Farmers and roadside contractors need to cut back windbreaks and hedgerow trees along lanes and field edges. Doing it by hand from a platform is slow and puts people under falling branches. We want a ride-on, wheeled tree-pruning saw vehicle. One seated driver steers along the row while the saw works beside and above. Between pruning jobs the owner wants to set the saw down and use the vehicle for other work, locking and releasing it from the seat.

It works outdoors all year, in mud, dust and chips, on uneven ground. Branches it fails to cut will push against the saw. The saw must give way and return without the driver getting down.

| Need | Target or limit |
|---|---|
| Build rate | 200 a year |
| Branch thickness | up to 100 mm |
| Strip cut in one pass | at least 1.2 m |
| Highest cut | at least 3.5 m |
| Cut beside the vehicle's centre line | at least 1.6 m |
| Working speed, light growth | up to 5 km/h |
| Travelling speed | at least 15 km/h |
| Outer turning radius over the tyres | at most 3 m |
| Travelling width, mirrors included | at most 1.6 m |
| Travelling height | at most 2.6 m |
| Mass ready to work | at most 2,500 kg |
| Push from an uncut branch | 800 N |
| Cut branch lying on the saw | 10 kg |
| Slope, straight up / across | 25 % / 10° |
| Bump under one wheel, all wheels on the ground | 100 mm |
| Electrical system | 12 V |
| Build cost | at most €45,000 |
| Safety | ISO 3471 (roll-over); mechanical locks against movement during service |

---

**A narrow machine with a long side arm**

The brief pulls two ways: the cut must lie 1.6 m out, yet the vehicle must travel within 1.6 m overall. So the reach has to fold. I also need a vehicle that lifts, because the saw must go up to 3.5 m and come off for other work. That leads to a small wheel loader with a hitch, and a separate carrier holding a side arm and the saw.

For steering I compare a rigid frame with a jointed one. With a 1,600 mm wheelbase and front wheels turned 30°, the outer wheel alone runs at 1.6 / sin 30° = 3.2 m, which is over the limit. A joint midway that bends 45° gives 0.8 / tan 22.5° = 1.93 m to the axle's middle and 2.6 m over the tyres. The joint wins, and both axles can be bought rigid.

Rigid axles would lift a wheel on a bump, so the front frame also rolls 8° each way behind its axle. Over the 950 mm track that is 950 × sin 8° = 132 mm. The roll joint is a hollow 130 mm trunnion in bronze bushes, with the drive shaft running through it.

**Cutting a 1.2 m strip**

One disc of 1.2 m and 5 mm thickness would weigh 44 kg and stand 0.6 m ahead of its spindle. Four 340 mm blades weigh under 7 kg together and cut 1.36 m. They are carbide-tipped catalogue blades running at about 4,000 rpm, or 71 m/s at the rim.

Blades in one plane can't overlap: their pitch is 342 mm. I lean the row back 7°, so seen along the direction of travel the pitch shrinks to 342 × cos 7° = 339.5 mm and the cuts just meet. Staggered planes would also work, but need two kinds of spindle. Between blades, deflector horns reach 16 mm past the teeth and steer branches off the gaps.

Four hydraulic motors would be simple, but cost rules them out. One 11.2 cm³ gear motor, at 25 l/min and 190 bar (7.9 kW), turns a 146 mm pulley. Ribbed belts carry the drive to 75 mm pulleys on the spindles. Each belt has an idler on a slide with a jack screw. An outrigger bearing in the motor takes the belt pull.

Left alone, the blades would coast down. So a valve in the motor's return, built into the carrier's flow valve, closes when the feed stops and lets oil out only at 100 bar. That brakes with 17.8 Nm at the motor, or 9.4 Nm at the blades. I estimate their inertia at 0.10 kg m², so from 420 rad/s they stop in about 4.5 s.

**Giving way to a branch**

A shear bolt would stop work at every stub. Instead, the arm turns on a 30 mm vertical pin, held out by a cylinder with 80 bar of accumulator pressure on its rod side. That gives 766 mm² × 8 N/mm² = 6.1 kN on a 116 mm lever, or 710 Nm. A branch pushes 1.25 m from the pin, so the arm starts to yield at about 570 N. At 800 N the moment is 1,000 Nm, close to the 1,040 Nm that I estimate at full swing. For the road, one pin is pulled, the arm is folded forward by hand, and the pin goes back through a second pair of holes.

**Lifting, tilting and driving**

The boom is 1.6 m long from a pivot 1.42 m up. It puts the hitch pin anywhere from 0.22 m, low enough to pick up a tool, to 2.83 m. I estimate carrier, saw, weights and hitch at 270 kg. The axes compare as follows:

- Lift: 270 kg at 1.9 m plus the boom's 200 kg at 0.8 m needs 6.6 kNm. Two 60 mm cylinders give at least 13 kNm.
- Tilt: 270 kg at 0.3 m needs 0.8 kNm; the cylinder and linkage give at least 2.5 kNm.
- Head angle: a 60 kg saw at 0.28 m and a 10 kg branch at the row's far end, 0.9 m out, need 250 Nm; a 30 mm cylinder gives at least 530 Nm.
- Steering: twisting two front tyres on dry ground takes roughly 1.1 kNm; one 60 mm cylinder gives at least 3.5 kNm.
- Drive: 25 % on 2,000 kg plus rolling drag is 5.7 kN. The motor's 140 Nm through 20:1 on a wheel of 380 mm radius gives 7.4 kN.

At 58 l/min a 45 cm³ drive motor turns at 1,290 rpm, only 9 km/h. So I choose one that swings back to 21 cm³, for 19 km/h. An 18.4 kW diesel drives both pumps.

The carrier's two hooks come down over a 40 mm bar, guided by cones, and a double-ended cylinder pushes two 25 mm pins through ears and hooks. The tool's weight lies outside the right hook and tries to lift the left one, so a jaw on each hook slides under a peg. Unlocking needs the saw selector at off, a shrouded button under the left hand and the saw lever under the right.

**What 200 a year allows**

Press tools and castings wouldn't pay at this volume, so nearly everything I make is laser-cut, folded, sawn or turned, and the structure is MIG-welded. Boom sides are 20 mm S355 and front side plates 15 mm, folded with an inside radius of three thicknesses. Most covers are 1.5 or 2 mm S235. Pivot pins are alloy or hardened shaft steel and run in self-lubricating bronze bushes or the cylinders' own; a flat and keeper or a cross bolt stops most of them from turning in their forks. Spindle housings and pulleys are turned aluminium. The front frame doubles as the oil tank, which saves a separate one. Axles, engine, pumps, cylinders, valves, seat and belts are bought.

The roof is bolted up as a fixed roll-over frame: at 2.31 m it fits the limit, so it needn't fold. The mass limit leaves room for a 170 kg rear ballast plate and about 65 kg of weights on the carrier, but they don't make up for the narrow track.

**Hoses, assembly and service**

Hoses cross the steering joint in a hanging loop, lie flat behind hoops on the tank wall, and climb inside the boom to couplers at its tip. The electrics are 12 V, with one relay board in a sealed box in the console.

The rear frame comes first, with axle, drive shaft and steering cylinder. The front frame then slides on over the shaft and is pinned. Engine, driver's station, roof, boom, hitch, carrier and saw follow. For service, a 30 mm pin locks the frames straight and a channel prop fits over a lift rod. The saw's lids open onto the belts, and four M8 bolts free each blade.

**Check against the brief**

The model that follows still lacks the changes I call for below, and the blade guards and parking legs. All of them hold up its release: the larger blades because 100 mm is asked, the wider track, guards and legs because people could be hurt, the rest because the work asks for it.

- 200 a year: no part I make needs dedicated press or casting tools, but the welding and assembly hours for nearly one a working day are to be worked out.
- 100 mm branches: missed over most of the strip. There are 109 mm between tooth tips and body, but a full-size branch fits only within about 40 mm above or below a blade's centre. Elsewhere it must first slide along to such a place, which is to be tested. To cut it anywhere, larger blades must overlap in two planes; their size, speed and power have to be worked out, and mass and cost will rise.
- Strip 1.36 m, highest cut 3.9 m, side reach 1.78 m: met.
- 5 km/h: to be tested; thick wood will need a slower pace.
- 19 km/h, 2.6 m turning radius: met.
- Width 1.41 m over the mirrors, height 2.31 m: met.
- Mass: about 2,000 kg estimated; to be weighed.
- 800 N: the arm yields, but perhaps as far as its end stop: on a blade, 1.30 m out, the push makes the full 1,040 Nm. The accumulator's pressure over the swing is to be worked out; strength to be tested.
- Return from the seat: met, with 710 Nm against about 180 Nm from the saw's weight on a 25 % slope.
- 10 kg branch: met, with 530 Nm at the head against 250 needed.
- 25 % slope: met on pull; grip to be tested.
- 10° across: missed on uneven ground. I estimate the uphill front wheel goes light at 13°, but a 100 mm bump under it leans the front frame 6° more, to 16°. The track must grow within the 1.6 m width; how far is to be worked out with the larger blades' weight, and to be tested with the saw raised.
- 132 mm bump, 12 V: met.
- €45,000: not costed; parts and hours must be priced before release, larger blades included. The single saw motor, the frame that is also the tank, and the flat plate work serve it.
- Service locks: a frame pin and a boom prop are there, to be tested to ISO 10570 and ISO 10533. Roll-over: I estimate the frame yields sideways at 20 kN against 12 kN asked; the energy and the downward and lengthwise loads are still to be worked out, and all to be tested.
- Locking from the seat: met for the pins, but the hoses and the valves' lead are coupled by hand. The hitch needs couplers that join as it closes, unless the owner accepts this, as the driver must get down anyway for the guards, the legs and folding the arm; I have yet to ask.

Some weak spots stay open. The cuts stop meeting if the row leans less than 6.2°, so a hitch tipped 1° forward already opens gaps between them, though of 2 mm at most; the larger, overlapping blades must close them. The arm yields only rearward, so reversing into a branch meets a solid stop, which must become a sprung one. The blades' bearings rely on their own seals; they need a labyrinth against mud, dust and chips, and the whole machine a trial in all weathers.

The blades' stopping time and the belts' grip under braking are to be tested. Blade guards and parking legs come with every saw, though the model doesn't show them: without them the arm would be folded by hand beside bare teeth, and a saw set down could tip. The guards go on before the arm is folded. The saw must be set down with the arm folded, because with the arm out its legs and wheel stand nearly in a line; the folded stand is to be tested.

design.py (build123d, millimetres) builds the pieces and their assembly, and ends with product, the parts list, where each made piece names the folder of its shop programs. Part 1 of 7:

FILE: design.py
"""Four-blade pruning saw on a side-arm carrier and an articulated wheel loader.

x runs to the driver's left, y rearward, z up; the origin is on the ground under the front axle.
Frame pieces are drawn from that origin; boom, hitch, carrier, arm and saw pieces from their own unit's pivot or centre.
"""

import math
from functools import cache

from build123d import *


# ---- Sizes: wheels and axles
WHEEL_R, TYRE_W, TRACK, WHEELBASE = 380, 390, 950, 1600
LUGS = 18  # a side
WHEEL_BOLTS, WHEEL_PCD = 5, 160
AXLE_END, HUB_FACE, RIM_DISC = 400, 470, 10
PAD_Z, FOOT_T = 445, 15
SILL_Z = PAD_Z + FOOT_T
AXLE_BOLT_X, AXLE_BOLT_Y = 268, 80
FOOT_GUSSET_X, FOOT_GUSSET_H, FOOT_GUSSET_T = 275, 100, 12
PINION_FACE, SHAFT_FLANGE, SHAFT_FLANGE_D, SHAFT_PCD, SHAFT_SPIGOT_D, SHAFT_SPIGOT = 207, 12, 90, 74.5, 47, 2  # DIN 90 shaft flange
MOTOR_PAD, SAE_B, SAE_B_PILOT = 165, 146, 101.6  # SAE B two-bolt flange
AXLE_RATIO = 20

# ---- Sizes: front frame, which is also the oil tank
TOWER_X, TOWER_T = 145, 15
FLARE_Z, FLARE = 810, 13  # the side plates spread below this height
NOSE_Y, NOSE_SLOPE, NOSE_T = -120, 63, 6
TANK_FLOOR_Z, TANK_TOP_Z, TANK_WALL_Y, TANK_WALL_T = 526, 990, 460, 10
FILTER_AT, FILTER_BOLTS, FILTER_HOLE, FILTER_SEAT_T = (0, 390), [(-44, -44), (44, 44)], 76, 12
SUCTION, TANK_PLUG, TANK_RETURNS = (-150, 570), (155, 555), [(-150, 650), (105, 900)]  # from the cooler and the saw's drain
FRAME_TUBE, FRAME_TUBE_D, PIVOT_TUBE_D, PIN_TUBE_BORE, CROSS_BOLT_X = (175, 1145), 70, 80, 44, 45
NECK_AT, NECK_X, NECK_TOP, NECK_D, NECK_WALL, NECK_R = (230, 918), -355, 1062, 60, 3, 110
COLLAR_D, COLLAR_L = 70, 32
TIE_LUG_Y, TIE_LUG_Z, TIE_LUG_W, TIE_LUG_T = 360, (630, 755), 45, 12
LASHING_D, LASHING_EAR, REAR_LASHING = 38, 44, (2340, 504)  # an eye at each corner of the loader
PEG_AT, PEG_D, PEG_L, PEG_HOLE = (70, 850), 35, 85, 8.5
STUB_AT, STUB_D, STUB_L = (370, 1275), 30, 60  # on the right side plate only
LAMP_AT, TYPE_PLATE_Z, HOSE_GUIDE = (92, 1105), 1250, (262, 1455)
TRUNK_GUIDE_X, TRUNK_GUIDE_Z, TRUNK_GUIDE_D, TRUNK_GUIDE_R = -60, (865, 925), 10, 15  # they hold the hoses flat on the tank's wall, clear of the deck's sweep
TRUNK_GUIDE_PATH = [(-76, 0, 0), (-76, 0, 31), (76, 0, 31), (76, 0, 0)]
GUARD_Z, GUARD_T, GUARD_BOLTS = 840, 2, (380, 560)
GUARD_KNEE_Y, GUARD_DROOP, GUARD_R, GUARD_RIB_X, GUARD_RIB = -130, 18, 4, 50, (12, 110, 4)
STAY_D, STAY_X, STAY_Y, STAY_R, STAY_BRACKET_Z, STAY_BRACKET_T = 20, 255, 40, 30, (590, 680), 12
STAY_PATH = [(STAY_X, 0, STAY_BRACKET_Z[0]), (STAY_X, 0, 755), (330, 0, GUARD_Z - STAY_D / 2), (600, 0, GUARD_Z - STAY_D / 2)]

# ---- Sizes: steering joint
STEER_Y, STEER_RANGE = 800, 45
STEER_BOSS_Z, STEER_BOSS_L, STEER_BOSS_D, STEER_BOSS_GAP = 498, 224, 90, 3.5
HINGE_ARM_Z, HINGE_ARM_T = (500, 700), 20
HINGE_LUG_T = 25
HINGE_LUG_Z = (STEER_BOSS_Z - STEER_BOSS_GAP - HINGE_LUG_T, STEER_BOSS_Z + STEER_BOSS_L + STEER_BOSS_GAP)
STEER_RAM_Z, STEER_EYE, STEER_BASE = 610, (170, 730), (180, 1360)
STEER_LUG_T = 15
STEER_LUG_Z = (STEER_RAM_Z - 21 - STEER_LUG_T, STEER_RAM_Z + 21)
FRAME_LOCK_D, FRAME_LOCK_HOLE, FRAME_LOCK_L, FRAME_LOCK_TAIL = 30, 31, 360, 38
FRAME_LOCK_Y, FRAME_LOCK_PARK_Y = 105, 165  # behind the steering axis: where the pin locks the joint, and where it is parked

# ---- Sizes: roll joint; the swivel's hollow trunnion lies round the drive shaft
ROLL_RANGE, ROLL_FLOAT = 8, 0.3
ROLL_TUBE_D, ROLL_TUBE_Y, ROLL_PLATE_Y = 164, (295, 475), 300
TRUNNION_D, TRUNNION_PLAY, TRUNNION_BORE, TRUNNION_END = 130, 0.1, 96, 600
ROLL_RING_T, ROLL_RING_PCD, ROLL_RING_BOLTS, ROLL_RING_THREAD = 12, 113, 6, 20
SWIVEL_T, SWIVEL_WEB_T, SWIVEL_WING = 20, 12, 255
SHAFT_TUBE_D, CENTRE_FLANGE_T, CENTRE_SPIGOT, CENTRE_HUB_D, CENTRE_HUB_L = 45, 12, 12, 90, 26  # the drive shaft's centre bearing sits in the trunnion's rear end

# ---- Sizes: rear frame
RAIL_X, RAIL_T = 228, 12
HEAD_PLATE_Y, TAIL_Y, CROSS_T, TAIL_T = 1000, 2420, 12, 20
TRUNK_WAY, TRUNK_WAY_SIZE, PILOT_WAY, PILOT_WAY_D = (-135, 625), (150, 150, 20), (190, 774), 36  # for the hoses
DECK_Z, DECK_T, DECK_X = 800, 8, 520
FLOOR_Z = DECK_Z + DECK_T
DECK_NOSE = [(112, 620, 15), (135, 760, 60), (490, 820, 30)]  # cut back, so that tower and hoses pass at full lock and roll
BEARER_Y, BEARER_Z, BEARER_T, MOUNT_X, MOUNT_H = (1880, 2180), 470, 12, 185, 40
BELL_Y, CRANK_Z = 1760, 690
BALLAST_T, BALLAST_BOLTS = 70, [(x, z) for x in (-160, 160) for z in (530, 730)]
RADIATOR_Y, RADIATOR_FOOT, RADIATOR_FRONT, FAN_Z, FAN_D = 2355, (300, -70), 55, 956, 270
BAY_X, BAY_Y = 215, (1260, 2290)
BRAKE_VALVE_AT, BRAKE_VALVE_BOLTS, BRAKE_VALVE_FOOT = (1560, 735), 48, 6
GEAR_PUMP_END, PRIORITY_L, PRIORITY_BOLTS = 320, 55, [(-26, -36), (26, 36)]
CAN_X, CAN_Y, CAN_BOLTS = 370, 2080, 170  # silencer and air cleaner
SEAT_BOX_X, SEAT_BOX_Y, SEAT_BOX_Z, SEAT_BOX_T, SEAT_LID_T = 438, (1200, 1735), 1045, 3, 6
SEAT_Z = SEAT_BOX_Z + SEAT_LID_T
CROSS_WALL_T, WALL_WAY_Z, WALL_WAY_SIZE = 10, 880, (420, 64)
BATTERY_LID_X, BATTERY_LID_Y, LID_GAP, ISOLATOR_Z = -249, 1375, 1, 960
LOOM_HOLE, LOOM_HOLE_D = (-418, 1345), 24
SEAT_Y, SEAT_BOLTS = 1380, [(x, y) for x in (-130, 130) for y in (-130, 130)]
VALVE_AT, VALVE_BOLTS = (-345, 1288), 70
TAB, TAB_T = 40, 8
TAB_X, TAB_Y = SEAT_BOX_X - SEAT_BOX_T - TAB / 2, SEAT_BOX_Y[1] - TAB / 2
LID_TABS = [(-225, TAB_Y), (TAB_X, TAB_Y)] + [(x, SEAT_BOX_Y[0] + SEAT_BOX_T + TAB / 2) for x in (-268, 268)]
BATTERY_TABS = [(-TAB_X, BATTERY_LID_Y + TAB / 2), (-TAB_X, TAB_Y)]
FUEL_AT, FUEL_SIZE, FUEL_T, FUEL_BOLTS = (260, 1468), (330, 360, 195), 2, 204  # 22 litres
FUEL_NECK, FUEL_NECK_L, FUEL_OUTLET, FUEL_OUTLET_D = (70, -125), 80, (-100, 130), 25
BATTERY_AT, BATTERY_SIZE, BATTERY_BOLTS = (-340, 1555), (175, 278, 190), 163
BATTERY_POST, BATTERY_POST_D = (55, 105), 18
HOOD_X, HOOD_Y, HOOD_Z, HOOD_T, HOOD_R = 475, (1748, 2490), 1130, 2, 60
HOOD_TABS, HOOD_BOLT_Z = (1830, 2420), DECK_Z + TAB / 2
HATCH_X, HATCH_Y, HATCH_LAP, HATCH_TABS = 310, (1860, 2320), (40, 15), [(x, 2090) for x in (-332, 332)]
STEP_X, STEP_Y, STEP_Z, STEP_T, STEP_DEPTH, STEP_R = 340, 1177, 480, 8, 150, 18
WING_R, WING_X, WING_T, WING_ARC = 415, 655, 2, (-3, 160)
CONSOLE_X, CONSOLE_Y, CONSOLE_Z, CONSOLE_T, DASH_T = 100, (630, 770), 1270, 4, 5
COLUMN_Y, COLUMN_BOLTS, COLUMN_KNEE, COLUMN_TILT, COLUMN_L = 695, 29, 75, 35, 290
DASH_FITTINGS = {"key": (-74, 0), "lamps": (74, 0), "unlock": (74, 52)}  # the hitch is unlocked with the left hand
SWITCH_PLATE_X, SWITCH_PLATE_Y, SWITCH_X = -378, (1345, 1665), -412  # by the driver's right hand
SWITCHES = {"stop": 1375, "start": 1425, "selector": 1470, "parking": 1515, "throttle": 1625}
DECK_WAY, GROMMET_WALL, GROMMET_SQUEEZE = (170, 80), 2.5, 0.4  # hose way under the console
PANEL_THREAD = 20
BOX, BOX_DEPTH, BOX_WALL, BOX_FLOOR, BOX_LID_T, BOX_ROOM, BOX_FLANGE = 180, 66, 5, 4, 6, 69, 14  # the relay board's box
BOX_Y, BOX_Z, BOX_PLATE_T, BOX_ENTRY, BOX_ENTRY_Z, LEAD_PITCH = 690, 985, 4, (134, 18), 46, 10.5
BOX_SCREWS, LID_SCREWS = [(x, y) for x in (-70, 70) for y in (-97, 97)], [(x, y) for x in (-81, 81) for y in (-81, 81)]
SEAL, SEAL_GROOVE = 3, 2.1  # foam, squeezed 30%
BOARD_SIZE, BOARD_T, BOARD_RISE, BOARD_HOLES, BOARD_GAP = (160, 110), 1.6, 10, [(x, y) for x in (-74, 74) for y in (-49, 49)], 12
PLUGS = {"J1": (-62, -42), "J6": (-34, -40), "J5": (-6, -42), "J10": (14, -42), "J7": (36, -42), "J2": (-58, 44), "J3": (-36, 44), "J4": (0, 44), "J8": (18, 44), "J9": (36, 44), "J11": (54, 44)}
LEADS = {"J1+": 4, "J1-": 4, "J2": 6, "J3": 8, "J6": 8, "J5": 6, "J4": 5, "J10": 5, "J8": 5, "J7": 6, "J9": 6, "J11": 5}  # their diameters, in the order that they enter the box
PEDAL_AT, PEDAL_BOLTS, PEDAL_FOOT = (230, 880), 48, 4

# ---- Sizes: protective roof
POST_AT, POST_LEAN, POST, POST_L = (452, 860), 1.4, 50, 950
OUTRIGGER, OUTRIGGER_Y = 60, 830  # under the front posts
UPRIGHT, UPRIGHT_FROM, UPRIGHT_L = 40, 850, 580  # along the post
POST_BOLT, ROOF_BOLT, BUFFERS = 930, 1400, (685, 1190)  # along the post
HANDLE_AT, HANDLE_D, HANDLE_R = 700, 16, 25
HANDLE_PATH = [(0, 0, -105), (70, 0, -105), (70, 0, 105), (0, 0, 105)]
MIRROR_AT, MIRROR_ARM_D, MIRROR_ARM_R = 840, 14, 35
MIRROR_FOOT_T = 8
MIRROR_PATH = [(MIRROR_FOOT_T, 0, 0), (45, 0, 0), (165, -75, -22), (165, -75, -200)]
MIRROR_DROP, MIRROR_CLAMP = 150, 14
REAR_POST_AT, REAR_POST, REAR_POST_Z, REAR_UPRIGHT = (468, 1705), 60, 1790, 50
REAR_UPRIGHT_Z, REAR_BOLT_Z, STRUT_Z, STRUT_OFFSET, STRUT_BOSS_D, STRUT_BOSS_L = 1660, 1700, (1770, 2200), 16, 20, 10
ROOF_Z, ROOF_BAR, ROOF_X, ROOF_TOP, ROOF_T = 2245, 40, 440, 2305, 2
BACK_RAIL_Z = 1445
BACK_PANEL_Z, BACK_PANEL_T, BACK_PANEL_NOTCH = 1150, 2, (225, 1260)  # the boom prop comes out through the notch
BACK_PANEL_TABS = [(side * x, z) for x, z in ((330, BACK_RAIL_Z - (ROOF_BAR + TAB) / 2), (REAR_POST_AT[0] - (REAR_POST + TAB) / 2, 1280)) for side in (-1, 1)]
POST_GUARD_Z, POST_GUARD_W, POST_GUARD_T, POST_GUARD_TABS = (1100, 1430, 1790), (60, 52, 20), 3, (1205, 1540)  # on the left rear post only
SLEEVE_D, SLEEVE_BORE, SLEEVE_HOLE = 17.2, 13.2, 17.5  # welded through the tubes at their bolts
HOOP_D, HOOP_WALL, HOOP_R = 30, 2.5, 75
HOOP_PATH = [(0, 1230, DECK_Z), (0, 1230, 1420), (0, REAR_POST_AT[1] - REAR_POST / 2, 1420)]
SWITCH_PLATE_Z = HOOP_PATH[-1][2] + DASH_T / 2
BOW_Z = 945
BOW_X = POST_AT[0] - POST / 2 - (BOW_Z + HOOP_D / 2 - FLOOR_Z) * math.tan(math.radians(POST_LEAN))
BOW_PATH = [(-BOW_X, POST_AT[1], BOW_Z), (-345, POST_AT[1], BOW_Z), (-150, 590, 1085), (150, 590, 1085), (345, POST_AT[1], BOW_Z), (BOW_X, POST_AT[1], BOW_Z)]

# ---- Sizes: boom, from its pivot; -y runs to the tip
BOOM_PIVOT, BOOM_ANGLE, BOOM_L = (300, 1420), 48.5, 1600
BOOM_X, BOOM_T, BOOM_SPREAD, BOOM_CRANK_Y, BOOM_CRANK = 175, 20, 52, -1190, 20
BOOM_BOSS_D, PIVOT_BOSS_L, TIP_BOSS_X, TIP_BOSS_L = 70, 40, 195, 100
BOOM_BOX_SIZE = (60, 50)
BOOM_BOX, BOOM_STAY, BOOM_TUBE, BOOM_TUBE_D, TIP_STAY, BOOM_STAY_D = (-536, 10), (-884, 45), (-1125, 30), 108, (-1443, 18), 25
LIFT_BASE, LIFT_EYE, LIFT_X, LIFT_EYE_W = (260, 1140), (-928, 114), 245, 60
EAR_X, EAR_T, EAR_BRIDGE, EAR_W = 276, 15, 40, 84
BASE_EAR_TURN = -23  # the foot's bridge lies opposite the middle of the cylinder's swing
GUSSET_T, STOP_TUBE = 12, (-1520, -62)
HOSE_TAB_X, HOSE_TAB_T, COUPLER_SPOTS = 115, 8, [(41, -36), (41, 26)]  # from the tip stay: the saw's lines; its drain and the valves' lead
COUPLER_RISE, COUPLER_L, BULKHEAD_L, BULKHEAD_NUT_T, ELBOW_RISE, ELBOW_L = 22, 100, 26, 6, 34, 62
HOSE_HOOP_D, HOSE_HOOP_R, BOOM_HOOP_X, ARM_HOOP_X = 8, 14, 134, (-450, -750)
HOSE_HOOP_PATH = [(-32, 0, 0), (-32, 0, 60), (32, 0, 60), (32, 0, 0)]
LIFT_RANGE = (-97, 13)
PROP_L, PROP_T, PROP_GAP, PROP_LEGS, PROP_SPAN, PROP_AT = 420, 5, 43, (59, 112), 260, (0, 1725)
PROP_KEEPER, PROP_STOW = 49, 94  # from its back: the wing screws on the rod, and on the seat lid

# ---- Sizes: tilt linkage and hitch
TILT_BASE, POST_T, POST_BOSS_L, FORK_T = (350, 1625), 25, 46, 12
ROCKER_PIVOT, ROCKER_ANGLE, ROCKER_EYE, ROCKER_L = (-1040, 120), 110, (40, 265), 360
ROCKER_X, ROCKER_T, ROCKER_CRANK, ROCKER_HUB_D, ROCKER_LUG_X, ROCKER_LUG_T = 44, 15, 27, 55, 88, 15
LINK_BOSS_D, LINK_W, LINK_T, LINK_PIN = 55, 86, 25, 30
LINK_EYE_R, LINK_WAIST = (37, 46), (80, 30)  # at the rocker and at the hitch; the waist passes the tilt cylinder's eye
HITCH_CRANK, HITCH_BAR, HITCH_BAR_D, HITCH_LOCK, HITCH_TOE = (-20, 260), (-90, 367), 40, (-90, 150), (-85, 0)
HITCH_TUBE, HITCH_TUBE_D, HITCH_TUBE_WALL, HITCH_PEG_D, JAW_PLAY = (-80, 33), 70, 12.5, 30, 0.5
LUG_FRONT, APRON_T, APRON_Z, APRON_SLOPE, APRON_L, SCALLOP_D, SCALLOP_DEPTH = -124, 6, (5, 62), 30, 68, 68, 26
HITCH_EAR_T, HITCH_NOSE_Z, HITCH_CONE_D, HITCH_CONE_L = 15, 70, 76, 20
HITCH_EAR_X = (TIP_BOSS_X - 1 - HITCH_EAR_T, TIP_BOSS_X + TIP_BOSS_L + 1)
LOCK_PIN_D, LOCK_PLAY, LOCK_STROKE, LOCK_D, LOCK_END, LOCK_ENTRY, LOCK_FOOT_T, LOCK_FOOT_BOLTS, LOCK_VALVE_X = 25, 0.5, 75, 50, 118, 30, 8, 36, 88
TILT_RANGE = (-58, 115)  # against the boom: 45 degrees of dump at full height, 45 of roll-back from 0.8 m up
LINK_STOPS, LINK_STOP_D = [(29, 6), (-64, 397)], 30  # the link lands on them before it can go over centre

# ---- Sizes: carrier, from the middle of its back plate
CARRIER_ON_HITCH = (-140, 202)
BACK_X, BACK_Z, CARRIER_T = (-438, 473), (-160, 203), 6
SHELF_Z, SHELF_Y, SHELF_END = 87, -250, 297
DIVIDER_X, DIVIDER_T, GUSSET_X, SHELF_BOLT, BACK_BOLT = 55, 8, (-400, 170), (20, -225), (235, 55)
HOOK_T, HOOK_SWING = 15, 15
HOOK_X = HITCH_EAR_X[1] + HITCH_EAR_T + HITCH_CONE_L + 1
ARM_PIVOT, BREAK_RANGE = (-480, -130), 45
BREAK_EYE, BREAK_BASE, BREAK_Z, LEVER_T, LEVER_GAP = (90, -108), (-35, -205), 8, 8, 64
FOLD_EYE = (BREAK_EYE[1], -BREAK_EYE[0])  # comes to the cylinder when the arm is folded a quarter turn forward
ACCUMULATOR_Y, DAMPER_AT = -150, (-120, -140)
BLOCK_X, BLOCK_BOLTS = -90, [(-30, 48), (80, -48)]
CARTRIDGES = [(-65, 45), (20, 45), (-55, -45), (0, -45), (60, 0)]
FLOW_VALVE_AT, FLOW_VALVE_BOLTS = (-170, -125), 122
COVER_X, COVER_T, COVER_KNEE, COVER_TOP, COVER_BAND, COVER_BAND_LAP = (-374, 45), 2, 224, 305, 40, 16
COVER_LEGS = [(129, 20), (48, 32), (55, 38), (172, 90), (98, 0)]  # flat length, fold
COVER_BOLTS = [(x, y) for x in (COVER_X[0] - 24, COVER_X[1] + 24) for y in (-165, -45)]
COVER_HOLE, COVER_HOLE_D, HOSE_WAY, HOSE_WAY_SIZE, SHELF_HOLE, SHELF_HOLE_D = (-100, 175), 70, (-99, 122), (80, 45), (-170, -222), 30
SOCKET_X, SOCKET_Y, SOCKET, SOCKET_Z, SOCKET_L, SOCKET_BOLTS = (-283, 248), -215, 45, -222, 154, 36
WEIGHTS, WEIGHT_T, WEIGHT_X, WEIGHT_BOLTS, WEIGHT_Z = 6, 20, 368, (-70, -170), -5
HOLDER_T, CHEEK_T, HOLDER_BOLTS = 8, 6, [(x, z) for x in (-83, 83) for z in (-55, 68)]

# ---- Sizes: arm, from its pivot
ARM_W, ARM_T, ARM_BOTTOM, ARM_TOP, ARM_TAIL, ARM_HUB_D = 80, 5, -42, 62, 40, 50
ARM_TIP, ARM_TIP_R, ARM_FORK = (-1025, -6), 36, 75
ARM_TAPER = math.degrees(math.atan2(ARM_TOP - ARM_TIP[1] - ARM_TIP_R, ARM_TAIL - ARM_TIP[0]))
ANGLE_BASE, ANGLE_EYE, ANGLE_GAP, ANGLE_LUG_T, HEAD_RANGE = (-580, 85), (61, 111), 40, 8, 90
TRANSPORT_LUG_X = -616
BRACKET_FACE, BRACKET_T, BRACKET_HUB_D, BRACKET_HUB_L = 64, 8, 36, 68
BRACKET_BOLTS = [(y, z) for y in (-35, 35) for z in (-99, 57)]

# ---- Sizes: saw head; x rearward, y up the row, z from the blades toward the loader
HEAD_LEAN, HEAD_PIVOT = 7, (167, -180, 275)
BLADE_D, BLADE_T, BLADE_BORE, TEETH, BLADE_PCD, PITCH = 340, 2.5, 30, 60, 64, 342
TOOTH_DEPTH, TOOTH_LAND, TOOTH_BEVEL, KERF, TIP_L, TIP_T = 13, 7, 15, 3.5, 7, 2.5
SPINDLES = [(0, (k - 1.5) * PITCH) for k in range(4)]
BODY_X, BODY_Y, BODY_Z, BODY_T, BODY_END_T = (-61, 135), (-585, 600), (19, 107), 3, 4
FLOOR = BODY_Z[0] + BODY_T
FLANGE_D, FLANGE_T, OUTER_PLATE_T = 90, 10, 5
HOUSING_Z, HOUSING_D, HOUSING_FLANGE_D, HOUSING_FLANGE_T, HOUSING_PCD = (11, 52), 64, 102, 9, 84
BEARING_Z = (18, 38)  # 6205 and 6204
PULLEY_D, PULLEY_Z, PULLEY_BORE, KEY, KEY_Z, KEY_L = 75, (52, 95), 20, 6, 74, 28
RIB_PITCH, RIBS, GROOVE_DEPTH, GROOVE_ROOT, GROOVE_ANGLE, BELT_BACK = 3.56, 5, 3.2, 0.8, 40, 2  # ISO 9982 PK
GROOVES_Z = 74.5
TRACK_Z = (GROOVES_Z - 3 * RIB_PITCH, GROOVES_Z + 3 * RIB_PITCH)
SAW_MOTOR, DRIVE_PULLEY_D, DRIVE_PULLEY_Z, DRIVE_PULLEY_BORE, DRIVE_KEY_Z, DRIVE_KEY_L = (54, 0), 146, (75, 96), 18, 83.5, 28
DRIVE_BUSH_D, DRIVE_BUSH_OVER, DRIVE_BUSH_FLANGE_D, DRIVE_BUSH_Z = 32, 0.07, 40, (67, 99)
MOTOR_PLATE_T, MOTOR_PLATE_X, MOTOR_PLATE_Y, MOTOR_PILOT, MOTOR_NOSE = 8, (-52, 133), 74, 80, 14
MOTOR_FACE = BODY_Z[1] + MOTOR_PLATE_T
MOTOR_BOLTS = [(x, y) for x in (-50, 50) for y in (-36, 36)]  # group 2 gear motor, rectangular flange with an 80 pilot
MOTOR_POSTS, MOTOR_TABS = [(118, -60), (118, 60)], [(BODY_X[0] + BODY_T + TAB / 2, y) for y in (-50, 50)]  # the posts stand outside the belt
PORTS, PORT_Z, MOTOR_L, MOTOR_H = (-22, 22), 78, 100, 70
IDLERS, IDLER_D, IDLER_Z, IDLER_BEARING_Z = [(20, -265), (37, 103), (20, 265)], 50, (54, 95), (58, 80)
IDLER_TRAVEL = (-1, 51)  # the blade belts' line goes from 952 to 921 over it
BED_X, BED_T, SLIDE_W, SLIDE_L, SLIDE_T, SLIDE_SCREWS, JACK_Z = (40, 123), 12, 60, 80, 8, [(66, y) for y in (-17.5, 17.5)], 39
SLIDE_Z = FLOOR + BED_T
IDLER_FOOT_Z = SLIDE_Z + SLIDE_T
LID_T, LID_POST_D, LIP_SCREW_Y, LIP_SCREW_Z = 1.5, 16, (68, 500), 85
LID_POSTS = [(113, 150), (-18, 100), (113, 340), (-12, 430), (113, 545)]  # and the same below the middle
DEFLECTOR_Y, DEFLECTOR_T, DEFLECTOR_BOLTS, DEFLECTOR_Z, DEFLECTOR_GAP = (-PITCH, 0, PITCH), 5, 70, 46, 2
LOW_DEFLECTOR_Y, LOW_DEFLECTOR_BOLTS, SPARE_BOLTS = -2 * PITCH, 34, (-550, 575)
WEAR_RAIL_X, WEAR_RAIL, WEAR_RAIL_L, WEAR_RAIL_BOLTS = 100, (30, 18), 1150, (-505, -370, -180, 0, 180, 370, 505)
PROFILE, PROFILE_X, PROFILE_Z, PROFILE_L, PROFILE_LUGS, PROFILE_LUG_T = 25, (148.5, 185.5), 80, 1160, (-550, -40, 280, 550), 8
CLAMP_Y, CLAMP_BOLTS, CLAMP_T = HEAD_PIVOT[1] - 15, 78, 10
HEAD_WHEEL, HEAD_WHEEL_D, HEAD_WHEEL_W, WHEEL_LEG_Z, WHEEL_LEG_T, WHEEL_LEG_BOLTS = (60, -690), 140, 40, 50, 6, [(30, 92), (90, 92)]

# ---- Sizes: pivots
PIN_PLAY, HOLE_PLAY, WELD_PLAY, BUSH_OVER, PIN_HEAD, CAP_T = 0.06, 0.3, 0.3, 0.05, 5, 5
BUSHES = {40: (46, 40), 30: (36, 40), 20: (24, 30)}  # bore: outside, length
FLANGED_BUSHES = {130: (140, 45, 160, 5), 40: (46, 40, 60, 3), 30: (36, 40, 48, 3)}  # bore: outside, length in the seat, flange across, flange thickness
PIN_FLAT, KEEPER, KEEPER_PLAY = 0.5, (10, 24), 0.3  # the head's flat stands just outside the shank
PIN_THREAD = {40: 12, 30: 12, 25: 12, 20: 10, 16: 10}
PIN_THREAD_L = 24
CLEAR = {4: 4.5, 6: 6.6, 8: 9, 10: 11, 12: 13.5, 16: 17.5, 20: 22}

# ---- Sizes: cylinders (barrel, bore, rod, eye across, eye width, pin, barrel start, barrel end, closed length, stroke)
LIFT_RAM = (72, 60, 35, 64, LIFT_EYE_W, 40, 46, 670, 738, 455)
TILT_RAM = (80, 70, 35, 58, LINK_W, LINK_PIN, 260, 798, 830, 455)
STEER_RAM = (72, 60, 30, 52, 40, 25, 40, 400, 489, 249)  # its ends are the steering's stops
BREAK_RAM = (50, 40, 25, 34, LEVER_GAP - 2, 16, 28, 245, 356, 107)
ANGLE_RAM = (38, 30, 20, 30, ANGLE_GAP - 2, 16, 16, 335, 382, 176)


# ---- Sketch and feature helpers
SIDE, FRONT, TOP = Plane.YZ, Plane.XZ, Plane.XY
LEFT, RIGHT, BACK, FORWARD, UP, DOWN = (1, 0, 0), (-1, 0, 0), (0, 1, 0), (0, -1, 0), (0, 0, 1), (0, 0, -1)
ADD, CUT = Mode.ADD, Mode.SUBTRACT
BOTH, THROUGH = (-1, 1), 3000


def sin(degrees):
    return math.sin(math.radians(degrees))


def cos(degrees):
    return math.cos(math.radians(degrees))


def tan(degrees):
    return math.tan(math.radians(degrees))


def polar(r, angle):
    return r * cos(angle), r * sin(angle)


def bolt_circle(pcd, count, start=45):
    return [polar(pcd / 2, start + 360 * k / count) for k in range(count)]


def anticlockwise(points):
    points = list(points)
    return points if sum(a[0] * b[1] - a[1] * b[0] for a, b in zip(points, points[1:] + points[:1])) >= 0 else points[::-1]


def closed(stations):
    """A wire of straights between stations: each is one point, or the three points of an arc."""
    edges = []
    for here, following in zip(stations, stations[1:] + stations[:1]):
        if len(here) == 3:
            edges.append(Edge.make_three_point_arc(*here))
        if (following[0] - here[-1]).length > 1e-6:
            edges.append(Edge.make_line(here[-1], following[0]))
    return Wire(edges)


def outline(plane, *corners):
    """A polygon; a corner is (u, v), or (u, v, radius) if it is rounded."""
    corners = anticlockwise(corners)
    points, stations = [Vector(c[0], c[1]) for c in corners], []
    for k, (corner, p) in enumerate(zip(corners, points)):
        r = corner[2] if len(corner) > 2 else 0
        a, b = (points[k - 1] - p).normalized(), (points[(k + 1) % len(points)] - p).normalized()
        half = a.get_angle(b) / 2
        stations.append([p + a * r / tan(half), p + (a + b).normalized() * (r / sin(half) - r), p + b * r / tan(half)] if r else [p])
    return plane * Face(closed(stations))


def rectangle(plane, u0, u1, v0, v1, r=0):
    return outline(plane, (u0, v0, r), (u1, v0, r), (u1, v1, r), (u0, v1, r))


def rounded(plane, length, width, r):
    return rectangle(plane, -length / 2, length / 2, -width / 2, width / 2, r)


def symmetric(plane, *corners):
    """An outline from its half on the +u side."""
    return outline(plane, *corners, *[(-c[0], *c[1:]) for c in corners[::-1] if c[0]])


def round_about(*circles):
    """The taut line anticlockwise round circles (u, v, r); it passes a circle of negative radius on the other side."""
    normals = [math.degrees(math.atan2(b[1] - a[1], b[0] - a[0]) - math.acos((a[2] - b[2]) / math.dist(a[:2], b[:2]))) for a, b in zip(circles, circles[1:] + circles[:1])]
    stations = []
    for k, (u, v, r) in enumerate(circles):
        start = normals[k - 1]
        wrap = (normals[k] - start) % 360 - (360 if r < 0 else 0)
        stations.append([Vector(u, v) + Vector(*polar(r, start + wrap * f)) for f in ((0, 0.5, 1) if r else (0,))])
    return closed(stations)


def lever(plane, *circles):
    return plane * Face(round_about(*anticlockwise(circles)))


def strip(plane, t, r, *points):
    """The section of a sheet t thick, folded with inside radius r; points are the corners of its middle line."""
    points = [Vector(*p) for p in points]
    ways = [(b - a).normalized() for a, b in zip(points, points[1:])]
    sides = {-1: [], 1: []}
    for p, before, after in zip(points, ways[:1] + ways, ways + ways[-1:]):
        turn = before.cross(after).Z
        across = Vector(0, 0, 1).cross(before + after) / (1 + before.dot(after))
        for side, corners in sides.items():
            q = p + across * side * t / 2
            corners.append((q.X, q.Y, 0 if abs(turn) < 1e-6 else r if turn * side > 0 else r + t))
    return outline(plane, *sides[-1], *sides[1][::-1])


def fold(plane, a, b, t, r, angle):
    """Folds the sheet on plane along its edge from a to b, and gives the plane of the flange, which lies to the left of that edge."""
    a, b = plane.from_local_coords(a), plane.from_local_coords(b)
    edge = Plane((a + b) / 2, x_dir=b - a, z_dir=plane.z_dir)
    rise, half = t + r if angle > 0 else -r, (b - a).length / 2
    revolve(rectangle(edge * Rot(90, 0, 0), -half, half, 0, t), Axis(edge.origin + edge.z_dir * rise, edge.x_dir * math.copysign(1, angle)), abs(angle))
    return Plane(edge * Pos(0, 0, rise) * Rot(angle, 0, 0) * Pos(0, 0, -rise))


def crank_run(offset, t, r, angle):
    """The straight between the two folds of a crank."""
    return (offset - (2 * r + t) * (1 - cos(angle))) / sin(angle)


def holes(plane, d, *spots, depth=THROUGH):
    with Locations(plane):
        with Locations(*(spots or [(0, 0)])):
            Hole(d / 2, depth)


def slots(plane, length, width, turn, *spots, depth=30):
    for spot in spots:
        extrude(lever(plane * (Pos(*spot) * Rot(0, 0, turn)), ((width - length) / 2, 0, width / 2), ((length - width) / 2, 0, width / 2)), depth, both=True, mode=CUT)


def block(x0, x1, y0, y1, z0, z1, r=0, mode=ADD):
    extrude(rectangle(TOP.offset(z0), x0, x1, y0, y1, r), z1 - z0, mode=mode)


def rod(a, b, d, mode=ADD):
    with Locations(Plane(a, z_dir=Vector(b) - Vector(a))):
        Cylinder(d / 2, math.dist(a, b), align=(Align.CENTER, Align.CENTER, Align.MIN), mode=mode)


def hexagon(plane, across_flats, height, mode=ADD):
    extrude(outline(plane, *bolt_circle(across_flats / cos(30), 6, 0)), height, mode=mode)


def turned(*corners, at=TOP, mode=ADD):
    """Revolves a profile of (radius, height) corners about the plane's normal."""
    revolve(outline(at * Rot(90, 0, 0), *corners), Axis(at.origin, at.z_dir), mode=mode)


def plate(face, t, *drilled):
    """A flat piece; drilled: (plane, diameter, spots...) for each size of hole."""
    with BuildPart() as part:
        extrude(face, t)
        for pattern in drilled:
            holes(*pattern)
    return part.part


def ring(d, bore, length, edge=0.0):
    """A sleeve along z, its edges chamfered by edge."""
    with BuildPart() as part:
        with BuildSketch():
            Circle(d / 2)
            if bore:
                Circle(bore / 2, mode=CUT)
        extrude(amount=length)
        if edge:
            chamfer(part.edges().filter_by(GeomType.CIRCLE), edge)
    return part.part


def box_tube(w, h, wall, length, *drilled):
    """Cold-formed hollow section along z, with corners of twice the wall."""
    with BuildPart() as part:
        with BuildSketch():
            RectangleRounded(w, h, 2 * wall)
            RectangleRounded(w - 2 * wall, h - 2 * wall, wall, mode=CUT)
        extrude(amount=length)
        for pattern in drilled:
            holes(*pattern)
    return part.part


def bent(d, wall, r, points):
    """Rod, or tube with a wall, bent through points with centre-line radius r."""
    with BuildPart() as part:
        with BuildLine() as path:
            FilletPolyline(*points, radius=r)
        with BuildSketch(Plane(points[0], z_dir=Vector(points[1]) - Vector(points[0]))):
            Circle(d / 2)
            if wall:
                Circle(d / 2 - wall, mode=CUT)
        sweep(path=path.wire())
    return part.part


def mirrored(piece, about):
    with BuildPart() as part:
        add(piece)
        mirror(about=about, mode=Mode.REPLACE)
    return part.part


def at(point, way=UP, across=None):
    """The place whose z axis points along way."""
    return Plane(point, x_dir=across, z_dir=way).location


def placed(piece, places):
    return [place * piece for place in places]


# ---- Where the units stand at work, boom raised and saw upright
BOOM = Pos(0, *BOOM_PIVOT) * Rot(-BOOM_ANGLE, 0, 0)
ROCKER = Pos((BOOM * Pos(0, *ROCKER_PIVOT)).position) * Rot(90 - ROCKER_ANGLE, 0, 0)
HITCH = Pos((BOOM * Pos(0, -BOOM_L, 0)).position)
CARRIER = HITCH * Pos(0, *CARRIER_ON_HITCH)
ARM = CARRIER * Pos(*ARM_PIVOT)
BRACKET = ARM * Pos(ARM_TIP[0], 0, ARM_TIP[1])
HEAD = BRACKET * Rot(-HEAD_LEAN, 0, 0) * SIDE.location * Pos(-Vector(HEAD_PIVOT))
LINK_ENDS = ((ROCKER * Pos(0, 0, ROCKER_L)).position, (HITCH * Pos(0, *HITCH_CRANK)).position)
LINK_L = (LINK_ENDS[1] - LINK_ENDS[0]).length


# ==== Standard parts
@cache
def make_bolt(d, length):
    """ISO 4017."""
    flats, head = {6: (10, 4), 8: (13, 5.3), 10: (16, 6.4), 12: (18, 7.5), 16: (24, 10), 20: (30, 12.5)}[d]
    with BuildPart() as part:
        hexagon(TOP, flats, head)
        turned((0, 0), (flats * 0.6, 0), (flats * 0.6, head - flats * 0.06), (flats / 2 - 0.1, head), (0, head), mode=Mode.INTERSECT)
        turned((0, 0), (d / 2, 0), (d / 2, 0.6 - length), (d / 2 - 0.6, -length), (0, -length))
    return part.part


@cache
def make_socket_screw(d, length):
    """ISO 4762."""
    head, key = {4: (7, 3), 6: (10, 5), 8: (13, 6)}[d]
    with BuildPart() as part:
        turned((0, d), (head / 2 - 0.5, d), (head / 2, d - 0.5), (head / 2, 0), (d / 2, 0), (d / 2, 0.5 - length), (d / 2 - 0.5, -length), (0, -length))
        hexagon(TOP.offset(d * 0.45), key, d, CUT)
    return part.part


@cache
def make_button_screw(length):
    """ISO 7380, M8."""
    with BuildPart() as part:
        turned((0, 4.4), (3.5, 4.4), (7, 2, 3), (7, 0), (4, 0), (4, 0.5 - length), (3.5, -length), (0, -length))
        hexagon(TOP.offset(1.6), 5, 5, CUT)
    return part.part


def make_wing_screw():
    """DIN 316, M8x16."""
    with BuildPart() as part:
        turned((0, 10), (6, 10), (8, 0), (4, 0), (4, -16), (0, -16))
        extrude(symmetric(FRONT, (7, 1), (20, 10, 3), (20, 20, 5), (11, 20, 4), (4, 9)), 1.5, both=True)
    return part.part


@cache
def make_nut(d):
    """ISO 7040, self-locking."""
    flats, height, crown = {8: (13, 6.8, 9.2), 10: (16, 8.4, 11.4), 12: (18, 10.8, 14.4)}[d]
    with BuildPart() as part:
        hexagon(TOP, flats, height)
        turned((0, height), (flats * 0.47, height), (flats * 0.4, crown), (0, crown))
        holes(TOP, d)
    return part.part


THIN_NUT_T = 4


def make_thin_nut():
    """ISO 4035, M8."""
    with BuildPart() as part:
        hexagon(TOP, 13, THIN_NUT_T)
        holes(TOP, 8)
    return part.part


def make_washer():
    """ISO 7089, M8."""
    return ring(16, 8.4, 1.6)


LOCK_WASHER_T = 1.8


def make_lock_washer():
    """A pair of wedge-locking washers for M6."""
    return ring(10.8, 6.5, LOCK_WASHER_T)


@cache
def make_bush(d):
    return ring(BUSHES[d][0] + BUSH_OVER, d, BUSHES[d][1], 0.5)


def make_flanged_bush(d):
    """Its flange lies on z = 0, and takes the joint's thrust."""
    outside, length, flange, t = FLANGED_BUSHES[d]
    r = (outside + BUSH_OVER) / 2
    with BuildPart() as part:
        turned((d / 2, t - 0.5), (d / 2 + 0.5, t), (flange / 2, t), (flange / 2, 0), (r, 0), (r, 0.5 - length), (r - 0.5, -length), (d / 2, -length))
    return part.part


BEARINGS = {6205: (25, 33.6, 52, 15), 6204: (20, 28.6, 47, 14), 6003: (17, 22.8, 35, 10)}  # bore, inner ring, outside, width


def make_inner_ring(number):
    bore, inner, _, width = BEARINGS[number]
    return ring(inner, bore, width, 0.4)


def make_outer_ring(number):
    _, inner, outside, width = BEARINGS[number]
    return ring(outside, inner + 0.6, width, 0.4)


def make_circlip(d, bore, t):
    with BuildPart() as part:
        add(ring(d, bore, t))
        block(0, d, -2, 2, 0, t, mode=CUT)
    return part.part


def make_key(length):
    """DIN 6885 A, lying along z with its underside at x = 0."""
    return plate(lever(SIDE, (0, (KEY - length) / 2, KEY / 2), (0, (length - KEY) / 2, KEY / 2)), KEY)


# ==== Pivot pins: a cap and bolt at one end, and at the other a head whose flat lies against a welded keeper, so that the pin turns in the
# bush and not in the fork. The two long ones are capped at both ends and cross-bolted. Forks are reamed in line after welding.
def pin(d, length, head=True, locked=True):
    r, tap = (d - PIN_PLAY) / 2, PIN_THREAD[d]
    with BuildPart() as part:
        if head:
            turned((0, PIN_HEAD), (d / 2 + 3, PIN_HEAD), (d / 2 + 4, PIN_HEAD - 1), (d / 2 + 4, 0), (r, 0), (r, 1 - length), (r - 1, -length), (0, -length))
        else:
            turned((0, 0), (r - 1, 0), (r, -1), (r, 1 - length), (r - 1, -length), (0, -length))
        for z, way in [(-length, UP)] + [(0, DOWN)] * (not head):
            tapped_blind(Plane((0, 0, z), z_dir=way), tap, PIN_THREAD_L)
        if locked and head:
            block(d / 2 + PIN_FLAT, d, -d, d, 0, PIN_HEAD, mode=CUT)
        elif locked:
            holes(SIDE, CLEAR[10], (0, CROSS_BOLT_X - length / 2))
    return part.part


TAP_DRILL = {6: 5, 8: 6.8, 10: 8.5, 12: 10.2, 16: 14, 20: 17.5}
TAP_RUN_OUT, DRILL_POINT = 6, 140


def tapped_blind(plane, d, length):
    """A blind thread into the plane's normal, with the drilled run-out and the drill's point."""
    core, deep = TAP_DRILL[d] / 2, length + TAP_RUN_OUT
    turned((0, 0), (d / 2, 0), (d / 2, length), (core, length), (core, deep), (0, deep + core / tan(DRILL_POINT / 2)), at=plane, mode=CUT)


PINS = {  # diameter, length
    "steering": (40, STEER_BOSS_L + 2 * (STEER_BOSS_GAP + HINGE_LUG_T)),
    "boom": (40, 2 * (TOWER_X + TOWER_T + 1 + PIVOT_BOSS_L) + 1),
    "hitch": (40, TIP_BOSS_L + 2 + 2 * HITCH_EAR_T),
    "rocker": (30, 2 * (BOOM_X + BOOM_T)),
    "lift foot": (40, 2 * (EAR_X + EAR_T)),
    "lift eye": (40, EAR_X + EAR_T - BOOM_X),
    "arm": (30, 2 * (SHELF_Z + CARRIER_T)),
    "link": (LINK_PIN, 2 * (ROCKER_X + ROCKER_T)),
    "tilt": (LINK_PIN, POST_BOSS_L + 2 + 2 * FORK_T),
    "ram": (25, 42 + 2 * STEER_LUG_T),
    "head": (20, ARM_W),
    "wheel": (20, HEAD_WHEEL_W + 1),
    "break-back": (16, LEVER_GAP + 2 * LEVER_T),
    "angle": (16, ANGLE_GAP + 2 * ANGLE_LUG_T),
}


def make_steering_pin():
    return pin(*PINS["steering"])


def make_boom_pin():
    return pin(*PINS["boom"], head=False)


def make_hitch_pin():
    return pin(*PINS["hitch"])


def make_rocker_pin():
    return pin(*PINS["rocker"])


def make_lift_foot_pin():
    return pin(*PINS["lift foot"], head=False)


def make_lift_eye_pin():
    return pin(*PINS["lift eye"])


def make_arm_pin():
    return pin(*PINS["arm"])


def make_link_pin():
    return pin(*PINS["link"])


def make_tilt_pin():
    return pin(*PINS["tilt"])


def make_ram_pin():
    return pin(*PINS["ram"])


def make_head_pin():
    return pin(*PINS["head"])


def make_wheel_axle():
    return pin(*PINS["wheel"], locked=False)


def make_break_back_pin():
    return pin(*PINS["break-back"])


def make_angle_pin():
    return pin(*PINS["angle"])


FOLD_PIN_L, LINCH_D, LINCH_HOLE, LINCH_FROM_END = PINS["break-back"][1] + 14, 4.5, 4.6, 8


def make_fold_pin():
    """Pulled by its strap, it frees the arm from the cylinder; it goes back in through the levers' other holes."""
    d = PINS["break-back"][0]
    r = (d - PIN_PLAY) / 2
    with BuildPart() as part:
        turned((0, 0), (r - 1, 0), (r, -1), (r, 1 - FOLD_PIN_L), (r - 1, -FOLD_PIN_L), (0, -FOLD_PIN_L))
        tapped_blind(Plane((0, 0, 0), z_dir=DOWN), PIN_THREAD[d], PIN_THREAD_L)
        holes(SIDE, LINCH_HOLE, (0, LINCH_FROM_END - FOLD_PIN_L))
    return part.part


def make_linch_pin():
    """DIN 11023; its ring snaps over the end of the pin that it holds."""
    with BuildPart() as part:
        rod((-22, 0, 0), (9, 0, 0), LINCH_D)
        block(8.2, 17, -4, 4, -13, 4, 2)
        with Locations((-3, 0, -10.5)):
            Torus(16, 1.25)
    return part.part


def make_keeper():
    return plate(rectangle(TOP, 0, KEEPER[0], -KEEPER[1] / 2, KEEPER[1] / 2, 1), PIN_HEAD)


def make_large_cap():
    return ring(50, CLEAR[12], CAP_T)


def make_medium_cap():
    return ring(38, CLEAR[12], CAP_T)


def make_heavy_washer():
    return ring(28, CLEAR[10], CAP_T)


# ==== Hydraulic cylinders, bought: each stands on its pin, which lies along x
def port_levels(ram):
    return ram[6] + 22, ram[7] - 45


def make_barrel(ram, fork=False, ports=BACK):
    d, bore, rod_d, eye, width, pin_d, start, end, _, stroke = ram
    with BuildPart() as part:
        turned((0, start), (d / 2 - 4, start), (d / 2, start + 4), (d / 2, end - 25), (d / 2 + 1, end - 25), (d / 2 + 1, end - 3), (d / 2 - 3, end), (0, end))
        if fork:
            outside, flat = POST_BOSS_L / 2 + 1 + FORK_T, pin_d / 2 + PIN_FLAT + KEEPER_PLAY
            for x in (-outside, outside - FORK_T):
                extrude(lever(SIDE.offset(x), (0, 0, 32), (0, start, 15)), FORK_T)
            block(-outside - PIN_HEAD, -outside, -KEEPER[1] / 2, KEEPER[1] / 2, flat, flat + KEEPER[0])  # the pin's keeper
        else:
            rod((-width / 2, 0, 0), (width / 2, 0, 0), eye)
            rod((0, 0, 0), (0, 0, start + 2), eye * 0.6)
        for z in port_levels(ram):
            rod((0, 0, z), (ports[0] * (d / 2 + 10), ports[1] * (d / 2 + 10), z), d * 0.36)
        holes(SIDE, pin_d + 0.1)
        rod((0, 0, start + 15), (0, 0, start + 45 + stroke), bore, CUT)
        rod((0, 0, start + 20), (0, 0, end), rod_d + 0.2, CUT)
    return part.part


def make_piston_rod(ram):
    _, bore, rod_d, eye, width, pin_d, start, _, shut, _ = ram
    reach = shut - start - 15
    with BuildPart() as part:
        turned((0, -reach), (bore / 2 - 0.1, -reach), (bore / 2 - 0.1, 30 - reach), (rod_d / 2, 30 - reach), (rod_d / 2, 0), (0, 0))
        rod((-width / 2, 0, 0), (width / 2, 0, 0), eye)
        holes(SIDE, pin_d + 0.1)
    return part.part


LOCK_PISTON_D, LOCK_PISTON_L, LOCK_VALVE_TOP = 35, 12, 55
LOCK_PISTON_X = 2 + LOCK_STROKE

def make_lock_barrel():
    """The hitch's locking cylinder lies along x, with a piston and pin to each side, and its foot to the rear."""
    with BuildPart() as part:
        rod((-LOCK_END, 0, 0), (LOCK_END, 0, 0), LOCK_D)
        extrude(rounded(FRONT.offset(-LOCK_D / 2), 60, 2 * LOCK_FOOT_BOLTS + 20, 6), LOCK_FOOT_T)
        block(LOCK_VALVE_X - 24, LOCK_VALVE_X + 24, -20, 20, 10, LOCK_VALVE_TOP, 3)  # check and changeover valve
        for side in BOTH:
            rod((side * (LOCK_PISTON_X - LOCK_STROKE), 0, 0), (side * (LOCK_PISTON_X + LOCK_PISTON_L), 0, 0), LOCK_PISTON_D + 0.2, CUT)
            rod((side * LOCK_PISTON_X, 0, 0), (side * LOCK_END, 0, 0), LOCK_PIN_D + 0.1, CUT)
        holes(FRONT, CLEAR[8], (0, -LOCK_FOOT_BOLTS), (0, LOCK_FOOT_BOLTS))
    return part.part


def make_lock_pin():
    """From the cylinder's middle, run out through both ears and the hook; drawn back, its tip stays in the outer ear."""
    r, neck, tip = LOCK_PIN_D / 2, LOCK_PISTON_X + LOCK_PISTON_L, HITCH_EAR_X[1] + HITCH_EAR_T + LOCK_STROKE - 4
    with BuildPart() as part:
        turned((0, LOCK_PISTON_X), (LOCK_PISTON_D / 2, LOCK_PISTON_X), (LOCK_PISTON_D / 2, neck), (r, neck), (r, tip - 10), (r - 4, tip), (0, tip))
    return part.part


# ==== Wheels and drive line, bought
def make_tyre():
    half = TYRE_W / 2
    carcass = [(190.5, 165), (208, 165), (216, 180, 10), (280, half - 1, 120), (340, 182, 25), (WHEEL_R - 29, 90, 250)]
    lining = [(190.5, 147), (270, 175, 60), (320, 165, 20), (334, 90)]
    crown = [(290, half), (WHEEL_R - 12, half, 22), (WHEEL_R, 70, 300)]
    mirror_z = lambda side: [(c[0], -c[1], *c[2:]) for c in side[::-1]]
    lug = [(48, -16), (72, 4), (2, 78, 250), (-36, 200), (-68, 200), (-24, 66, 280)]
    with BuildPart() as part:
        bars = [outline(Plane(Rot(0, 0, 4 + 180 * k / LUGS) * SIDE.offset(300).location), *(mirror_z(lug) if k % 2 else lug)) for k in range(2 * LUGS)]
        extrude(bars, 100)
        turned(*crown, *mirror_z(crown), mode=Mode.INTERSECT)
        turned(*carcass, *mirror_z(carcass))
        turned(*lining, *mirror_z(lining), mode=CUT)
    return part.part


def make_rim():
    outer = [(207, 173, 3), (207, 165), (190.5, 165), (190.5, 130), (172, 110, 15), (172, -110, 15), (190.5, -130), (190.5, -165), (207, -165), (207, -173, 3)]
    inner = [(185, -173, 10), (185, -133), (167, -113, 15), (167, -60), (108, -RIM_DISC / 2, 10), (55.5, -RIM_DISC / 2), (55.5, RIM_DISC / 2), (112, RIM_DISC / 2, 15), (167, -46), (167, 113, 15), (185, 133), (185, 173, 10)]
    with BuildPart() as part:
        turned(*outer, *inner)
        holes(TOP, CLEAR[16], *bolt_circle(WHEEL_PCD, WHEEL_BOLTS))
    return part.part


def make_wheel_hub():
    """Hub and half shaft, from the axle's middle."""
    with BuildPart() as part:
        turned((0, 23), (25, 23), (25, AXLE_END + 1), (60, AXLE_END + 1), (60, HUB_FACE - 18), (100, HUB_FACE - 18), (100, HUB_FACE), (55, HUB_FACE), (55, HUB_FACE + 35, 8), (0, HUB_FACE + 35))
        holes(TOP, 16, *bolt_circle(WHEEL_PCD, WHEEL_BOLTS))
    return part.part


AXLE_BOLTS = [(x * AXLE_BOLT_X, y * AXLE_BOLT_Y) for x in BOTH for y in BOTH]


def axle(motor_pad):
    pad = PAD_Z - WHEEL_R
    with BuildPart() as part:
        turned((0, -AXLE_END), (80, -AXLE_END), (80, -335), (60, -310), (60, -138), (105, -138), (105, -118), (143, -118, 5), (143, -78, 5), (136, -72), (130, -10, 40), (106, 25, 40), (100, 128, 8), (60, 128),
               (60, 310), (80, 335), (80, AXLE_END), (0, AXLE_END), at=SIDE)
        for y, z in bolt_circle(246, 10, 0):  # heads of the crown wheel cover's bolts
            hexagon(SIDE.offset(-126) * Pos(y, z), 16, 9)
        for side in BOTH:
            block(side * 245 - 48, side * 245 + 48, -110, 110, pad - 35, pad, 8)
        rod((0, 0, 0), (0, PINION_FACE - SHAFT_FLANGE - 10, 0), 130)
        rod((-45, -120, 0), (-45, -141, 0), 28)  # filler plug
        block(-215, -160, -62, -50, -18, 18, 2)  # pad of the name plate
        if motor_pad:
            rod((0, 0, 0), (0, -MOTOR_PAD, 0), 110)
            extrude(lever(FRONT.offset(MOTOR_PAD - 20), (-SAE_B / 2, 0, 16), (0, -1, 62), (SAE_B / 2, 0, 16), (0, 1, 62)), 20)
            holes(FRONT.offset(MOTOR_PAD), 12, (-SAE_B / 2, 0), (SAE_B / 2, 0), depth=21)
            holes(FRONT.offset(MOTOR_PAD), SAE_B_PILOT, depth=10)
        holes(SIDE, 50.2)
        rod((0, -MOTOR_PAD if motor_pad else -31, 0), (0, PINION_FACE, 0), 44.2, CUT)
        holes(TOP, 20, *AXLE_BOLTS)
    return part.part


def make_front_axle():
    return axle(False)


def make_rear_axle():
    return axle(True)


def make_pinion_shaft(through):
    with BuildPart() as part:
        rod((0, 1 - MOTOR_PAD if through else -30, 0), (0, PINION_FACE, 0), 44)
        rod((0, PINION_FACE - SHAFT_FLANGE, 0), (0, PINION_FACE, 0), SHAFT_FLANGE_D)
        holes(FRONT.offset(-PINION_FACE), SHAFT_SPIGOT_D + 0.03, depth=SHAFT_SPIGOT + 0.5)
        holes(FRONT, 8, *bolt_circle(SHAFT_PCD, 4))
        if through:
            hexagon(FRONT.offset(MOTOR_PAD - 42), 22.1, 42, CUT)  # the motor's spline
    return part.part


def make_drive_shaft(bell):
    """One half of the constant-velocity shaft, from the joint's centre on the steering axis; a plunging joint at its flange takes up length and offset.
    The front half runs in the centre bearing, and carries the joint and the rear half's front end."""
    length, flange, spigot, tube = STEER_Y - PINION_FACE, SHAFT_FLANGE_D / 2, SHAFT_SPIGOT_D / 2, SHAFT_TUBE_D / 2
    plunging = [(tube, length - 150), (17, length - 140), (25, length - 128), (19, length - 118), (27, length - 106), (27, length - SHAFT_FLANGE)]  # boot and can
    joint = [(35.1 * sin(a), 35.1 * cos(a)) for a in (0, 15, 30, 45, 60, 76)]
    with BuildPart() as part:
        turned((0, 60), (15, 60), (tube, 90), *plunging, (flange, length - SHAFT_FLANGE), (flange, length), (spigot, length), (spigot, length + SHAFT_SPIGOT), (0, length + SHAFT_SPIGOT))
        if bell:
            turned((0, joint[-1][1]), (48, joint[-1][1]), (48, 40, 10), (20, 75), (0, 75))
            Sphere(35.1, mode=CUT)
        else:
            rod((0, 0, 0), (0, 0, 60), 30)
            Sphere(35)
        holes(TOP.offset(length), CLEAR[8], *bolt_circle(SHAFT_PCD, 4), depth=SHAFT_FLANGE)
    return part.part


CENTRE_BEARING_SPOTS = bolt_circle(ROLL_RING_PCD, 4)


def make_centre_bearing():
    """A sealed ball bearing in a flanged housing; it comes on the shaft, and locates it both ways."""
    bore, spigot, flange, hub = (SHAFT_TUBE_D + 0.1) / 2, (TRUNNION_BORE - 0.3) / 2, TRUNNION_D / 2 - 1, CENTRE_HUB_D / 2
    with BuildPart() as part:
        turned((bore, -CENTRE_SPIGOT), (spigot - 1, -CENTRE_SPIGOT), (spigot, 1 - CENTRE_SPIGOT), (spigot, 0), (flange, 0), (flange, CENTRE_FLANGE_T), (hub, CENTRE_FLANGE_T), (hub, CENTRE_HUB_L, 4), (bore, CENTRE_HUB_L))
        holes(TOP, CLEAR[8], *CENTRE_BEARING_SPOTS)
    return part.part


def sae_flange():
    extrude(lever(TOP, (-SAE_B / 2, 0, 15), (0, -1, 60), (SAE_B / 2, 0, 15), (0, 1, 60)), 15)
    rod((0, 0, -9), (0, 0, 0), SAE_B_PILOT - 0.05)
    holes(TOP, CLEAR[12], (-SAE_B / 2, 0), (SAE_B / 2, 0))


def make_drive_motor():
    with BuildPart() as part:
        sae_flange()
        turned((0, 15), (56, 15), (56, 150), (0, 150))
        block(-55, 55, -70, 70, 130, 200, 12)
        rod((0, 0, -9), (0, 0, 120), 70.2, CUT)
    return part.part


def make_drive_motor_shaft():
    with BuildPart() as part:
        rod((0, 0, 1), (0, 0, 119), 70)
        hexagon(TOP.offset(-40), 22, 41)
    return part.part


# ==== Front frame
def tank_half_width(z):
    """Between the side plates."""
    return TOWER_X + max(0, FLARE_Z - 4 * TOWER_T * tan(FLARE / 2) - z) * tan(FLARE)


def front_side(neck):
    inner, rear = SIDE.offset(TOWER_X), TANK_WALL_Y + 20
    with BuildPart() as part:
        extrude(outline(inner, (2, FLARE_Z), (94, TANK_TOP_Z, 60), (125, 1150, 300), (245, 1485, 60), (352, 1485, 60), (rear, 1000, 100), (rear, FLARE_Z)), TOWER_T)
        skirt = fold(inner, (rear, FLARE_Z), (2, FLARE_Z), TOWER_T, 3 * TOWER_T, FLARE)
        half, length = (rear - 2) / 2, (skirt.origin.Z - SILL_Z) / cos(FLARE)
        eye = (half + 160, length - LASHING_EAR)
        ear = [(half + 133, length - 2 * LASHING_EAR, 20), (eye[0] + LASHING_EAR, length - 2 * LASHING_EAR, LASHING_EAR - 2), (eye[0] + LASHING_EAR, length, LASHING_EAR - 2)]
        extrude(outline(skirt, (-half, 0), (half, 0), *ear, (-half - SWIVEL_T, length), (-half - SWIVEL_T, length - 40, 10), (-half, length - 70)), TOWER_T)
        holes(skirt, LASHING_D, eye, depth=2 * TOWER_T)
        holes(SIDE, 40, BOOM_PIVOT, LIFT_BASE)
        if neck:
            holes(SIDE, NECK_D - 2 * NECK_WALL, NECK_AT)
    return part.part


def make_left_tower_plate():
    return front_side(False)


def make_right_tower_plate():
    return mirrored(front_side(True), SIDE)


def make_nose_plate():
    lip, r, w = Plane((0, NOSE_Y, SILL_Z), x_dir=RIGHT, z_dir=BACK), 8, tank_half_width
    with BuildPart() as part:
        extrude(symmetric(lip, (122, 45, 10), (135, 0, 8), (w(SILL_Z), 0), (w(SILL_Z + 87), 80)), NOSE_T)
        slope = fold(lip, (-w(SILL_Z + 87), 80), (w(SILL_Z + 87), 80), NOSE_T, r, 90 - NOSE_SLOPE)
        up_to = lambda z: (z - slope.origin.Z) / sin(NOSE_SLOPE)
        length = up_to(TANK_TOP_Z - (r + NOSE_T) * (1 - cos(NOSE_SLOPE)))
        extrude(symmetric(slope, (w(SILL_Z + 87), 0), (TOWER_X, up_to(FLARE_Z - 7)), (TOWER_X, length)), NOSE_T)
        top = fold(slope, (-TOWER_X, length), (TOWER_X, length), NOSE_T, r, NOSE_SLOPE)
        extrude(rectangle(top, -TOWER_X, TOWER_X, 0, TANK_WALL_Y + TANK_WALL_T - top.origin.Y), NOSE_T)
        holes(TOP, FILTER_HOLE, FILTER_AT)
    return part.part


def filter_flange():
    return lever(TOP, (*FILTER_BOLTS[0], 14), (1, -1, 48), (*FILTER_BOLTS[1], 14), (-1, 1, 48))


def make_filter_seat():
    """Its threads end on the tank's top, so no oil passes them."""
    return plate(filter_flange(), FILTER_SEAT_T, (TOP, FILTER_HOLE), (TOP, 8, *FILTER_BOLTS))


def make_tank_floor():
    half = tank_half_width(TANK_FLOOR_Z + NOSE_T)
    return plate(rectangle(TOP.offset(TANK_FLOOR_Z), -half, half, NOSE_Y + NOSE_T, TANK_WALL_Y), NOSE_T)
